We need an in-line spinner for our range: a casting lure with a blade that whirls round the lure's own axis as it's reeled in. It's for anglers after trout, perch, bass and pike in fresh water. They cast it, let it sink and wind it back at 0.3 to 1.2 m/s, and the blade has to start and keep turning over that whole range without twisting the line. Weight should be 7 to 10 g so it casts on ordinary tackle, and it mustn't be over 90 mm long or it won't go in the usual box compartments.

People will use 5 kg line, so it has to take a 50 N pull from a fish without bending for good. The front has to accept a knot or a snap made of wire up to 1 mm thick. Fish mostly hit from behind, from any side. With the hook trailing straight, nothing should cover its points, and it should swing at least 20 degrees each way so a fish can't lever against it. Anglers also like a touch of red near the tail. Expect it to be put away wet, and to sit anywhere from 0 to 50 °C.

Plan on 300,000 a year. We're a small-metalware shop. We can't harden or braze here, so anything needing that has to be bought in finished. We also have nobody to put small parts back into a machine for a second cut.

---

**Two very different loads**

The lure sees a small load all day and a large one now and then. The small one is water drag on the blade. A blade of about 530 mm² held broadside at 1.2 m/s feels ½ × 1000 × 1.2² × 0.00053 × 1.2 ≈ 0.5 N, and spinning adds to that. The large one is the fish, at 50 N.

I keep the two paths apart. The fish pulls through hook, shaft and line. The blade and its bearings carry only drag, so they can be light and run on small circles.

**A blade that spins at 45 degrees and folds flat**

The blade should stand out at roughly 45 degrees when running and fall back along the body when the angler pauses. The simplest layout threads the wire straight through the blade. With 0.9 mm wire and 0.5 mm sheet, that needs a slot 0.9/cos 45° + 0.5 × tan 45° ≈ 1.8 mm long when running. Folded to 8.5 degrees from the wire, it needs more than 9 mm. Such a slot would leave the blade rattling on two thin edges.

So the blade hangs on a clevis, a small bow with two eyes that turn on the wire. The eyes are 1.6 mm long and span 8.5 mm over all. With 0.2 mm of play the clevis can cock only about 1.3 degrees (0.2/8.5). One eye alone could cock about 7.

The clevis is an oval ring of 0.4 mm brass C260, folded double so that each fold forms an eye. The ring is unbroken, so there is no open end for the wire to escape through. The crown of the bow is 2.0 mm wide and 0.82 mm thick. The blade's 3.5 mm hole passes over the eyes, which measure 2.5 mm corner to corner, and then rocks freely on the bow.

**Keeping the twist out of the line**

Drag pushes the clevis back against whatever sits behind it, and friction there tries to turn the shaft. I put a loose brass cone behind the clevis with a tip only 1.7 mm across. At a friction coefficient of 0.2 and a mean radius of 0.7 mm, 0.5 N of drag gives 0.07 N·mm. The cone can turn too, on a 2.4 mm spacer bead, so there is a second slip face. The clevis eyes also rub sideways on the wire, which this sum leaves out.

**One wire, doubled at the tail**

The shaft is spring-temper stainless 301, 0.9 mm thick. The straight wire carries 50/0.636 ≈ 79 MPa, which is little. The loops decide the size.

At the tail I could form a wrapped eye like the one at the front. The body would then be loose on a single wire and free to slide with the blade stack on every cast. Instead the wire turns back on itself. The return leg runs forward through a red bead and the whole weight, then wraps nearly half a turn round the main leg on the weight's nose. That one bend stops the weight sliding forward and keeps the leg from drawing back. The flare of the loop stops the bead from behind.

The price is that the rear loop works as an open hook. Its centreline radius is 1.25 mm, so simple bending gives 50 × 1.25/0.0716 ≈ 870 MPa against a yield of 1600. The tight curve raises the inner face by 37% and the direct pull adds 79 MPa, about 1270 in all. In 0.8 mm wire, with the same opening, simple bending would give 50 × 1.2/0.0503 ≈ 1200 MPa, or about 1700 with curve and pull, and the inner face would start to yield. The loop is 1.6 mm inside, which leaves the hook's 0.95 mm wire 0.65 mm of play for swinging.

The front eye is about 2.2 mm inside, so a 1 mm snap passes easily. Its end crosses behind the neck and finishes in a little over one turn, tight on the wire. These wraps also stop the clevis, after 6.9 mm of free travel.

**Where the grams and millimetres go**

The weight is brass C360, 7.0 mm across and 14 mm long. Its volume of about 413 mm³ gives 3.5 g. Steel would need about 8% more volume and plating against rust. The blade adds 2.4 g, the cone 1.1, the hook 0.6, the shaft 0.5 and the small pieces about 0.3, so the lure weighs a little over 8 g.

From the tail forward, hook and bead take 30.7 mm up to the weight's rear face. The weight takes 14, wrapped end and spacer 2.4, cone 9.3, clevis 8.5, free travel 6.9 and line eye with wraps 8.2. That makes 80 mm.

The blade is copper, 43.7 mm long and 15 mm wide, dished about 2.2 mm. Folded back, its tail ends about 5 mm ahead of the hook points.

**The tail: hook and red bead**

A single hook faces one way. A treble puts a point within 60 degrees of any strike, so I buy a size 2 treble, hardened and gold plated.

The red bead is translucent acrylic, coloured right through. It is a 6.2 mm ball with flattened ends, and it nests in a 90 degree seat in the rear of the weight. Its bore keeps the two legs together.

**Shapes that come off the machine finished**

- **Shaft:** a wire former makes an open hairpin. The rest is set during assembly, and the wraps need a wire that bears winding on its own diameter.
- **Weight and cone:** automatic lathe, from bar, in one set-up each. The weight is cut with its seat outward, and the parting blade forms the sloped nose. The bores are under 10 diameters deep. Both are tumbled and lacquered, and the cone is also polished.
- **Clevis:** a compound die cuts the ring. It is folded until its layers meet, deburred, and pinched shut on a pin beside the eyes.
- **Blade:** pierced and blanked to final size, then dished in the same stroke, with no trimming. The 1.2 mm web ahead of the hole is 2.4 thicknesses. It is then polished and lacquered.
- **Red bead:** moulded sixteen to a shot, parted and gated at the equator.
- **Bought:** the treble hook and the spacer bead.

**Threading it together**

1. Slip the hook's eye down the return leg into the open loop, and squeeze the legs together.
2. Slide on the red bead, then the weight, nose forward.
3. Wrap the return leg's end round the main leg and trim it.
4. Thread on the spacer, then the cone, skirt rearward.
5. Hang the blade on the clevis and thread both eyes on the wire.
6. Form and wrap the line eye, and spin the blade by hand.

**Check against the brief**

- **Mass, 7 to 10 g:** met, about 8 g.
- **Length, 90 mm at most:** met, 80 mm with the hook in line.
- **50 N without lasting bend:** missed by the hook, and to be tested on the shaft. A hook held by one point has its bend about 4 mm off the line of pull, so its 0.95 mm wire bears 50 × 4/0.0842 ≈ 2400 MPa. Hardened hook wire yields below that, so we must buy a treble of thicker wire. In the shaft, the straight wire has ample margin, and the rear loop bears about 1270 MPa against a yield of 1600. The line eye is the shaft's weak spot. If its wraps slip it too works as an open hook: 50 × 1.57/0.0716 ≈ 1100 MPa in simple bending, and about 1520 with curve and pull. In 0.8 mm wire it would bear about 1670 before its curve is counted, which is past yield. Even in 0.9 mm the margin is small and a hard snag could narrow the eye, so it needs a 50 N pull test before release, and a slimmer eye if it stays bent.
- **Snap wire up to 1 mm:** met, about 2.2 mm inside.
- **Turning from 0.3 to 1.2 m/s, without line twist:** to be tested. The blade has room to circle at 45 degrees, but the water decides the angle. If a tow at either speed leaves turns in the line, the weight must hang further off the wire.
- **Hook points uncovered:** met, by about 5 mm with the hook straight. A hook that swings far can touch the blade.
- **Hook swing of 20 degrees:** to be tested; I expect 30 or more.
- **Strikes from any side, red near the tail:** met.
- **Stored wet, 0 to 50 °C:** to be tested. Clevis and spacer are bare brass and will dull. The hook can rust where its gold wears through, so its maker must say how the plating stands up to wet storage.
- **300,000 a year, no second cuts, no hardening or brazing here:** the last three are met by the processes chosen. The yearly number isn't shown: machine and assembly times have to be worked out, above all for the wire wraps.

Some other weaknesses remain. The acrylic bead bears directly on the wire loop; if it cracks in the pull test, it must be moulded in polycarbonate. Bead and weight sit 0.45 mm off the main leg, because they ride on both. The wrapped end gives the spacer a seat on one side only. The blade will spring back somewhat after dishing. The model gives the finished blade, so the toolmaker corrects the die on its first strikes until the blade comes out to that shape.

design.py (build123d, millimetres) builds the pieces and their assembly, and ends with product, the parts list, where each made piece names the folder of its shop programs. Its other words: bodies: what moves as one, the first standing still; joints: a tree, each at 0 in the pose drawn; after: joints that move first; holds_by: the pair that keeps a setting, or hand, or load; stops: copies that meet at the end of a range; order: each copy with the way it comes from, and how far; show: about six seconds of the product at work; stands: false if it is held, hung or bolted down; mounted: what a wall, door or bench holds; set: formed after fitting; slack: loose by nature, but captive; along: threaded on before the wire is fixed; in_place: wound, tied or threaded where it sits; carries: the load of its use; yearly: how many are made in a year; spec: the ratings, loads, sizes and flows of such a product.

FILE: design.py
"""In-line spinner lure, size 4. Places are given along the shaft: z toward the line eye, 0 in the middle of the red bead."""
from math import acos, cos, degrees, radians, sin, tan

from build123d import *


PLAY = 0.03  # between pieces that rest on the wire

# Shaft: a straight main leg, and a return leg beside it whose end is wrapped round it on the weight's nose.
# Spring-temper wire that yields at 1600 MPa: under a fish's pull of 50 N the rear loop bears about 1270.
WIRE, BEND_R, EASE_R = 0.9, 0.9, 1.4
WRAP_R = WIRE + 0.01  # wraps and return leg lie tight on the main leg
LEG = WRAP_R / 2  # red bead and weight ride on both legs, so this far off the main leg
LOOP_R, LOOP_Z, LOOP_FLARE, LOOP_TURN = 1.25, -4.92, 14, 132  # rear loop; its plane is turned from the line eye's
TAG_WRAP, TAG_L, TAG_RISE = 165, 1.4, 0.3  # degrees round the main leg, and the end that stands out
NECK_Z, EYE_Z, NOSE_Z, EYE_W, EYE_TWIST = 46.8, 49.5, 51.6, 2.0, 0.4  # corners of the line eye
CROSS_Y, CROSS_Z = 1.25, 45.8  # the end passes behind the neck
WRAP_Z, WRAP_PITCH, WRAP_TURNS, WRAP_LEAD = 44.7, 0.93, 1.1, 1.0

# Red bead
BEAD_D, BEAD_L = 6.2, 5.4
TWIN_BORE, BEAD_DRAFT = 2.0, 1  # takes both legs of the wire
MOUTH_D, MOUTH_L = 2.4, 0.7  # seats on the flare of the loop, either way round

# Weight
WEIGHT_Z, WEIGHT_D, WEIGHT_L = 2.1, 7.0, 14.0
WEIGHT_NOSE_D, WEIGHT_NOSE_L, WEIGHT_CHAMFER, EDGE = 3.0, 1.4, 0.3, 0.15
GROOVES, GROOVE_Z, GROOVE_PITCH, GROOVE_W, GROOVE_D = 5, 3.4, 1.75, 0.7, 5.7
SEAT_D = 4.6  # 90 degree seat for the red bead
TAG_Z = WEIGHT_Z + WEIGHT_L + WIRE / 2

# Spacer bead and cone
BORE = 1.1  # runs on one wire
SPACER_Z, SPACER_D, SPACER_L = TAG_Z + WIRE / 2 + PLAY, 2.4, 1.5
CONE_Z, CONE_L = SPACER_Z + SPACER_L, 9.3
HEEL_D, SKIRT_D, SKIRT_Z, SKIRT_L = 2.2, 7.0, 0.5, 0.5
STEP_D, LAND_D, STEP_Z, LAND_L = 5.0, 4.5, 2.4, 0.4
WAIST_D, WAIST_Z, WAIST_R = 1.9, 4.7, 0.3
SHOULDER_D, SHOULDER_Z, SHOULDER_L, TIP_D = 4.8, 6.8, 0.5, 1.7

# Clevis: an unbroken oval ring, folded double over a pin and pinched shut beside it
CLEVIS_L, CLEVIS_REACH, OPENING_L, OPENING_REACH = 8.5, 5.1, 5.3, 3.1
CLEVIS_T, NECK_R = 0.4, 0.5
CLEVIS_GAP = 0.02  # between the layers
NECK_ANGLE = degrees(acos((CLEVIS_GAP / 2 + CLEVIS_T + NECK_R) / (BORE / 2 + CLEVIS_T + NECK_R)))
CLEVIS_Z, CLEVIS_TURN = CONE_Z + CONE_L + CLEVIS_L / 2, 30
TRAVEL = 6.9  # forward, until the clevis meets the wraps

# Blade: x from nose to tail, hollow side up
BLADE_L, HOLE_D, HOLE_X = 43.7, 3.5, 2.95
BLADE_EDGE = [(0.8, 2.1), (3.5, 3.9), (11, 6.2), (25, 7.5), (36, 6.6), (41.2, 4.7), (42.9, 2.7)]  # x, half width
BLADE_T, DISH_ALONG_R, DISH_ACROSS_R = 0.5, 125, 16  # strip, and the radii of the dish
HOLE_Z = (BLADE_L / 2 - HOLE_X) ** 2 / (2 * DISH_ALONG_R) + BLADE_T / 2
HANG, BLADE_REST, BLADE_ROLL, BLADE_YAW = (2.3, -0.3, -3.7), 8.5, 19, 2  # at rest: its hole on the clevis, and its angles
PIVOT, BLADE_RUN, BLADE_OVER = (0.9, 0, -0.5), 45, 165  # it rides round the bow: out to its running angle, or right over

# Treble hook, trade size 2: z = 0 in the wire at the top of its eye
HOOK_WIRE, HOOK_L, HOOK_BEND_R, HOOK_EYE_R, HOOK_FLARE = 0.95, 22.9, 5.3, 1.8, 25
HOOK_CORE, BRAZE_Z, BRAZE_D, BRAZE_L, THIRD_LEG_Z = 0.56, -5.6, 1.4, 9, -5.9
POINT_L, POINT_OUT, POINT_D = 5.5, 0.3, 0.06
BARB_Z, BARB_L, BARB_H, BARB_D, BARB_OUT = 0.4, 2.6, 1.2, 0.5, 0.1
HOOK_Z = LOOP_Z - LOOP_R + (WIRE + HOOK_WIRE) / 2 + PLAY  # its eye hangs in the bottom of the rear loop
HOOK_SWING, HOOK_TURN = 3.5, 35

LEAN, HEIGHT = 37, 25
LURE = Pos(0, 0, HEIGHT) * Rot(0, -LEAN, 0)
CLEVIS = LURE * Pos(0, 0, CLEVIS_Z) * Rot(0, 0, CLEVIS_TURN)
TWIN = Pos(Vector(LEG, 0).rotate(Axis.Z, LOOP_TURN))  # midway between the two legs
BODY = LURE * TWIN
LOOP_PLANE = Plane(TWIN * Rot(90, LOOP_TURN, 0))


def teardrop(radius, centre, flare, leg):
    """Where a loop's flank leaves its round end (x, z), and the height at which it meets the leg."""
    x, z = radius * cos(radians(flare)), centre + radius * sin(radians(flare))
    return x, z, z + (x - leg) / tan(radians(flare))


def round_wire(path, d):
    with BuildPart() as wire:
        with BuildSketch(Plane(path @ 0, z_dir=path % 0)):
            Circle(d / 2)
        sweep(path=path)
    return wire.part


def tag_path():
    """The return leg leaves the bore, turns level and is wrapped round the main leg."""
    with BuildLine() as tag:
        Bezier((WRAP_R, 0, -BEND_R), (WRAP_R, 0, 0), (WRAP_R, WRAP_R, 0), (0, WRAP_R, 0))
        wrap = CenterArc((0, 0), WRAP_R, 90, TAG_WRAP - 90)
        TangentArc(wrap @ 1, wrap @ 1 + wrap % 1 * TAG_L + (0, 0, TAG_RISE), tangent=wrap % 1)
    return Pos(0, 0, TAG_Z) * Rot(0, 0, LOOP_TURN) * tag.wire()


def shaft_path():
    """From the tag down the return leg, round the rear loop, up the main leg, round the line eye and into the wraps."""
    x, z, throat = teardrop(LOOP_R, LOOP_Z, LOOP_FLARE, LEG)
    flat = LOOP_PLANE.from_local_coords
    wraps = Pos(0, 0, WRAP_Z) * Rot(180, 0, 90) * Helix(WRAP_PITCH, WRAP_PITCH * WRAP_TURNS, WRAP_R, lefthand=True)
    eye = [(0, 0, NECK_Z), (-EYE_W, 0, EYE_Z), (0, 0, NOSE_Z), (EYE_W, EYE_TWIST, EYE_Z)]
    end = [(-BEND_R, CROSS_Y, CROSS_Z), wraps @ 0 - wraps % 0 * WRAP_LEAD, wraps @ 0]
    with BuildLine() as path:
        add(tag_path())
        FilletPolyline([flat(p) for p in ((LEG, TAG_Z - BEND_R), (LEG, throat), (x, z))], radius=EASE_R)
        ThreePointArc(flat((x, z)), flat((0, LOOP_Z - LOOP_R)), flat((-x, z)))
        FilletPolyline([flat((-x, z)), (0, 0, throat), *eye, *end], radius=[EASE_R] * 5 + [BEND_R] * 2)
        add(wraps)
    return path.wire()


def make_shaft():
    return round_wire(shaft_path(), WIRE)


def make_red_bead():
    end, throat = BEAD_L / 2, BEAD_L / 2 - MOUTH_L
    with BuildPart() as bead:
        with BuildSketch(Plane.XZ):
            Circle(BEAD_D / 2)
            with BuildLine():
                Polyline((TWIN_BORE / 2, 0), (TWIN_BORE / 2 + throat * tan(radians(BEAD_DRAFT)), throat),
                         (MOUTH_D / 2, end), (BEAD_D, end), (BEAD_D, 0))
                mirror(about=Plane.XZ)
            make_face(mode=Mode.INTERSECT)
        revolve(axis=Axis.Z)
    return bead.part


def make_weight():
    r, bore = WEIGHT_D / 2, TWIN_BORE / 2
    with BuildPart() as weight:
        with BuildSketch(Plane.XZ) as section:
            Polygon((SEAT_D / 2, 0), (r - WEIGHT_CHAMFER, 0), (r, WEIGHT_CHAMFER), (r, WEIGHT_L - WEIGHT_NOSE_L),
                    (WEIGHT_NOSE_D / 2, WEIGHT_L), (bore, WEIGHT_L), (bore, SEAT_D / 2 - bore), align=None)
            with Locations([(r, GROOVE_Z + k * GROOVE_PITCH) for k in range(GROOVES)]):
                Rectangle(WEIGHT_D - GROOVE_D, GROOVE_W, mode=Mode.SUBTRACT)
            chamfer(section.vertices().group_by(Axis.X)[-1].sort_by(Axis.Y)[1:-1], EDGE)
        revolve(axis=Axis.Z)
    return weight.part


def make_spacer_bead():
    with BuildPart() as spacer:
        with Locations((0, 0, SPACER_L / 2)):
            Sphere(SPACER_D / 2)
            Cylinder(SPACER_D, SPACER_L, mode=Mode.INTERSECT)
            Hole(BORE / 2)
    return spacer.part


def make_cone():
    outline = [(BORE, 0), (HEEL_D, 0), (SKIRT_D, SKIRT_Z), (SKIRT_D, SKIRT_Z + SKIRT_L), (STEP_D, STEP_Z),
               (LAND_D, STEP_Z), (LAND_D, STEP_Z + LAND_L), (WAIST_D, WAIST_Z), (SHOULDER_D, SHOULDER_Z),
               (SHOULDER_D, SHOULDER_Z + SHOULDER_L), (TIP_D, CONE_L), (BORE, CONE_L)]
    with BuildPart() as cone:
        with BuildSketch(Plane.XZ) as section:
            Polygon(*[(d / 2, z) for d, z in outline], align=None)
            fillet(section.vertices().sort_by_distance((0, WAIST_Z))[0], WAIST_R)
        revolve(axis=Axis.Z)
    return cone.part


def clevis_bow():
    with BuildSketch(Plane.XZ) as bow:
        for length, reach, mode in ((CLEVIS_L, CLEVIS_REACH, Mode.ADD), (OPENING_L, OPENING_REACH, Mode.SUBTRACT)):
            Ellipse(reach, length / 2, mode=mode)
            Rectangle(reach, length, align=(Align.MAX, Align.CENTER), mode=mode)
    return bow.sketch


def make_clevis():
    eye_r = (BORE + CLEVIS_T) / 2
    with BuildPart() as clevis:
        with BuildSketch():  # the fold
            with BuildLine():
                eye = JernArc((-eye_r, 0), (0, 1), eye_r, -90 - NECK_ANGLE)
                neck = JernArc(eye @ 1, eye % 1, NECK_R + CLEVIS_T / 2, NECK_ANGLE)
                PolarLine(neck @ 1, CLEVIS_REACH, 0)
            trace(line_width=CLEVIS_T)
            mirror(about=Plane.XZ)
        extrude(amount=CLEVIS_L, both=True)
        extrude(clevis_bow(), BORE, both=True, mode=Mode.INTERSECT)
    return clevis.part


def blade_outline():
    with BuildSketch() as outline:
        with BuildLine():
            Spline((BLADE_L, 0), *BLADE_EDGE[::-1], (0, 0), *[(x, -y) for x, y in BLADE_EDGE], periodic=True)
        make_face()
    return outline.sketch


def dish(inset):
    """The solid whose underside is the blade's outer face, or lies inset from it."""
    ring = Torus(DISH_ALONG_R - DISH_ACROSS_R, DISH_ACROSS_R - inset, mode=Mode.PRIVATE)
    return Pos(BLADE_L / 2, 0, DISH_ALONG_R) * Rot(90, 0, 0) * ring


def make_blade():
    with BuildPart() as blade:
        extrude(blade_outline(), DISH_ACROSS_R / 2, both=True)
        add(dish(0), mode=Mode.INTERSECT)
        add(dish(BLADE_T), mode=Mode.SUBTRACT)
        with Locations((HOLE_X, 0, HOLE_Z)):
            Hole(HOLE_D / 2)
    return blade.part


def make_treble_hook():
    """One wire forms the eye and two bends; the third leg is brazed on."""
    side, back = HOOK_CORE * cos(radians(30)), HOOK_CORE * sin(radians(30))
    x, z, throat = teardrop(HOOK_EYE_R, HOOK_EYE_R, HOOK_FLARE, side)
    bend_z, point_x = HOOK_BEND_R - HOOK_L, HOOK_CORE + 2 * HOOK_BEND_R
    legs = [Pos(0, back) * Rot(0, 0, 90 + 120 * k) for k in range(3)]
    bend = ThreePointArc((HOOK_CORE, 0, bend_z), (HOOK_CORE + HOOK_BEND_R, 0, -HOOK_L), (point_x, 0, bend_z))
    with BuildLine() as double:
        add(legs[2] * bend)
        FilletPolyline((side, 0, bend_z), (side, 0, -throat), (x, 0, -z), radius=2 * HOOK_EYE_R)
        mirror(about=Plane.YZ)
        ThreePointArc((x, 0, -z), (0, 0, 0), (-x, 0, -z))
    with BuildLine() as single:
        add(legs[0] * bend)
        Line((0, back + HOOK_CORE, bend_z), (0, back + HOOK_CORE, THIRD_LEG_Z))
    point = ((0, 0, HOOK_WIRE), (POINT_OUT, POINT_L, POINT_D))
    barb = ((BARB_OUT, BARB_Z + BARB_L, BARB_D), (-BARB_H, BARB_Z, POINT_D))
    with BuildPart() as hook:
        with Locations((0, back, BRAZE_Z - BRAZE_L / 2)):
            Cylinder(BRAZE_D / 2, BRAZE_L)
        add([round_wire(path.wire(), HOOK_WIRE) for path in (double, single)])
        for leg in legs:
            for spike in (point, barb):
                for out, up, d in spike:
                    with BuildSketch(leg * Pos(point_x + out, 0, bend_z + up)):
                        Circle(d / 2)
                loft()
    return hook.part


def at(frame, *point):
    return list((frame * Pos(*point)).position)


def way(frame, *direction):
    return list((frame * Pos(*direction)).position - frame.position)


if __name__ == "__main__":
    hung = CLEVIS * Pos(HANG) * Rot(0, 90 - BLADE_REST, 0) * Rot(180 - BLADE_ROLL, 0, BLADE_YAW)
    assembly = Compound(children=[
        LURE * make_shaft(),  # Shaft-1
        BODY * Rot(0, 0, 90) * make_red_bead(),  # Red bead-1
        BODY * Pos(0, 0, WEIGHT_Z) * make_weight(),  # Weight-1
        LURE * Pos(0, 0, SPACER_Z) * make_spacer_bead(),  # Spacer bead-1
        LURE * Pos(0, 0, CONE_Z) * make_cone(),  # Cone-1
        CLEVIS * make_clevis(),  # Clevis-1
        hung * Pos(-HOLE_X, 0, -HOLE_Z) * make_blade(),  # Blade-1
        BODY * Pos(0, 0, HOOK_Z) * Rot(0, -HOOK_SWING, HOOK_TURN) * make_treble_hook(),  # Treble hook-1
    ])

AHEAD, SWING = way(LURE, 0, 0, 1), BLADE_RUN - BLADE_REST
THREADED_ON = {"from": AHEAD, "travel": 70}  # over the straight wire, before the line eye is formed
product = {
    "name": "In-line spinner fishing lure, size 4",
    "yearly": 300000,
    "pieces": {
        # Set in three stages: the loop shut on the hook, the tag wrapped after the weight, the line eye last
        "Shaft": {"folder": "shaft", "material": "stainless spring steel 301", "finish": "dark grey stainless steel", "set": True},
        "Red bead": {"folder": "red_bead", "material": "acrylic", "finish": "translucent #ff2412 plastic"},
        "Weight": {"folder": "weight", "material": "brass C360", "finish": "brass"},
        "Spacer bead": {"bought": "brass spinner bead 2.4 mm (3/32 in), hole 1.1", "material": "brass C260", "finish": "brass"},
        "Cone": {"folder": "cone", "material": "brass C360", "finish": "brass"},
        "Clevis": {"folder": "clevis", "material": "brass C260", "finish": "brass"},  # half-hard strip
        "Blade": {"folder": "blade", "material": "copper", "finish": "copper"},  # half-hard strip
        "Treble hook": {"bought": "treble hook size 2, hardened, gold plated", "material": "spring steel", "finish": "gold"},
    },
    # Red bead and weight are shut in between loop and tag, but can turn on the doubled wire
    "bodies": {"shaft": ["Shaft-1", "Red bead-1", "Weight-1"], "spacer": ["Spacer bead-1"], "cone": ["Cone-1"],
               "clevis": ["Clevis-1"], "blade": ["Blade-1"], "hook": ["Treble hook-1"]},
    "joints": [
        # The water turns the rotor and holds the loose pieces back; at rest the blade falls to the underside
        {"name": "rotor", "type": "turn-slide", "on": "shaft", "moves": "clevis", "at": at(CLEVIS, 0, 0, 0), "axis": AHEAD,
         "range": {"slide": [0, TRAVEL]}, "holds_by": "load"},
        {"name": "cone", "type": "turn-slide", "on": "shaft", "moves": "cone", "at": at(LURE, 0, 0, CONE_Z), "axis": AHEAD,
         "range": {"slide": [0, TRAVEL]}, "after": {"rotor.slide": TRAVEL}, "holds_by": "load"},
        {"name": "spacer", "type": "turn-slide", "on": "shaft", "moves": "spacer", "at": at(LURE, 0, 0, SPACER_Z), "axis": AHEAD,
         "range": {"slide": [0, TRAVEL]}, "after": {"rotor.slide": TRAVEL, "cone.slide": TRAVEL}, "holds_by": "load"},
        # The blade hangs loose by its hole, and also rocks sideways on the bow
        {"name": "blade", "type": "hinge", "on": "clevis", "moves": "blade", "at": at(CLEVIS, *PIVOT),
         "axis": way(CLEVIS, 0, -1, 0), "range": [0, BLADE_OVER - BLADE_REST], "slack": True, "holds_by": "load"},
        # The hook swings until it meets the red bead or the blade. Eye and loop are linked rings with no one centre
        {"name": "hook", "type": "ball", "on": "shaft", "moves": "hook", "at": at(BODY, 0, 0, HOOK_Z), "axis": AHEAD, "slack": True},
    ],
    "stops": [{"joint": "rotor.slide", "at": 0, "between": ["Clevis-1", "Cone-1"]},
              {"joint": "rotor.slide", "at": TRAVEL, "between": ["Clevis-1", "Shaft-1"]},
              {"joint": "spacer.slide", "at": 0, "between": ["Spacer bead-1", "Shaft-1"]},
              {"joint": "blade", "at": 0, "between": ["Blade-1", "Cone-1"]},
              {"joint": "blade", "at": BLADE_OVER - BLADE_REST, "between": ["Blade-1", "Shaft-1"]}],
    "order": [
        {"put": ["Shaft-1"]},
        {"put": ["Treble hook-1"], "in_place": "threaded"},  # its eye runs down the return leg into the open loop
        {"put": ["Red bead-1"], "along": "Shaft-1"},  # over both legs, once they are squeezed together
        {"put": ["Weight-1"], "along": "Shaft-1"},
        {"put": ["Spacer bead-1"], **THREADED_ON},
        {"put": ["Cone-1"], **THREADED_ON},
        {"group": "rotor", "steps": [{"put": ["Clevis-1"]}, {"put": ["Blade-1"], "from": way(CLEVIS, -1, 0, 0), "travel": 10}]},
        {"put": ["@rotor"], **THREADED_ON},
    ],
    "show": [
        {"move": {"blade": SWING, "rotor.turn": 360, "hook.tilt": 8}, "seconds": 1.5},
        {"move": {"rotor.turn": 1080, "hook.tilt": -8}, "seconds": 1.5, "steady": True},
        {"move": {"rotor.turn": 1800, "hook.tilt": 8}, "seconds": 1.5, "steady": True},
        {"move": {"blade": 0, "rotor.turn": 2160, "hook.tilt": 0}, "seconds": 1.5},
    ],
    "carries": [{"on": ["Treble hook-1"], "newtons": 50, "way": way(LURE, 0, 0, -1)}],  # a fish's pull
    "stands": False,
    "mounted": ["Shaft-1"],  # only the line holds it, by its eye
    "spec": {"grams": 8, "use": "outdoor, wet", "celsius": [0, 50]},
}
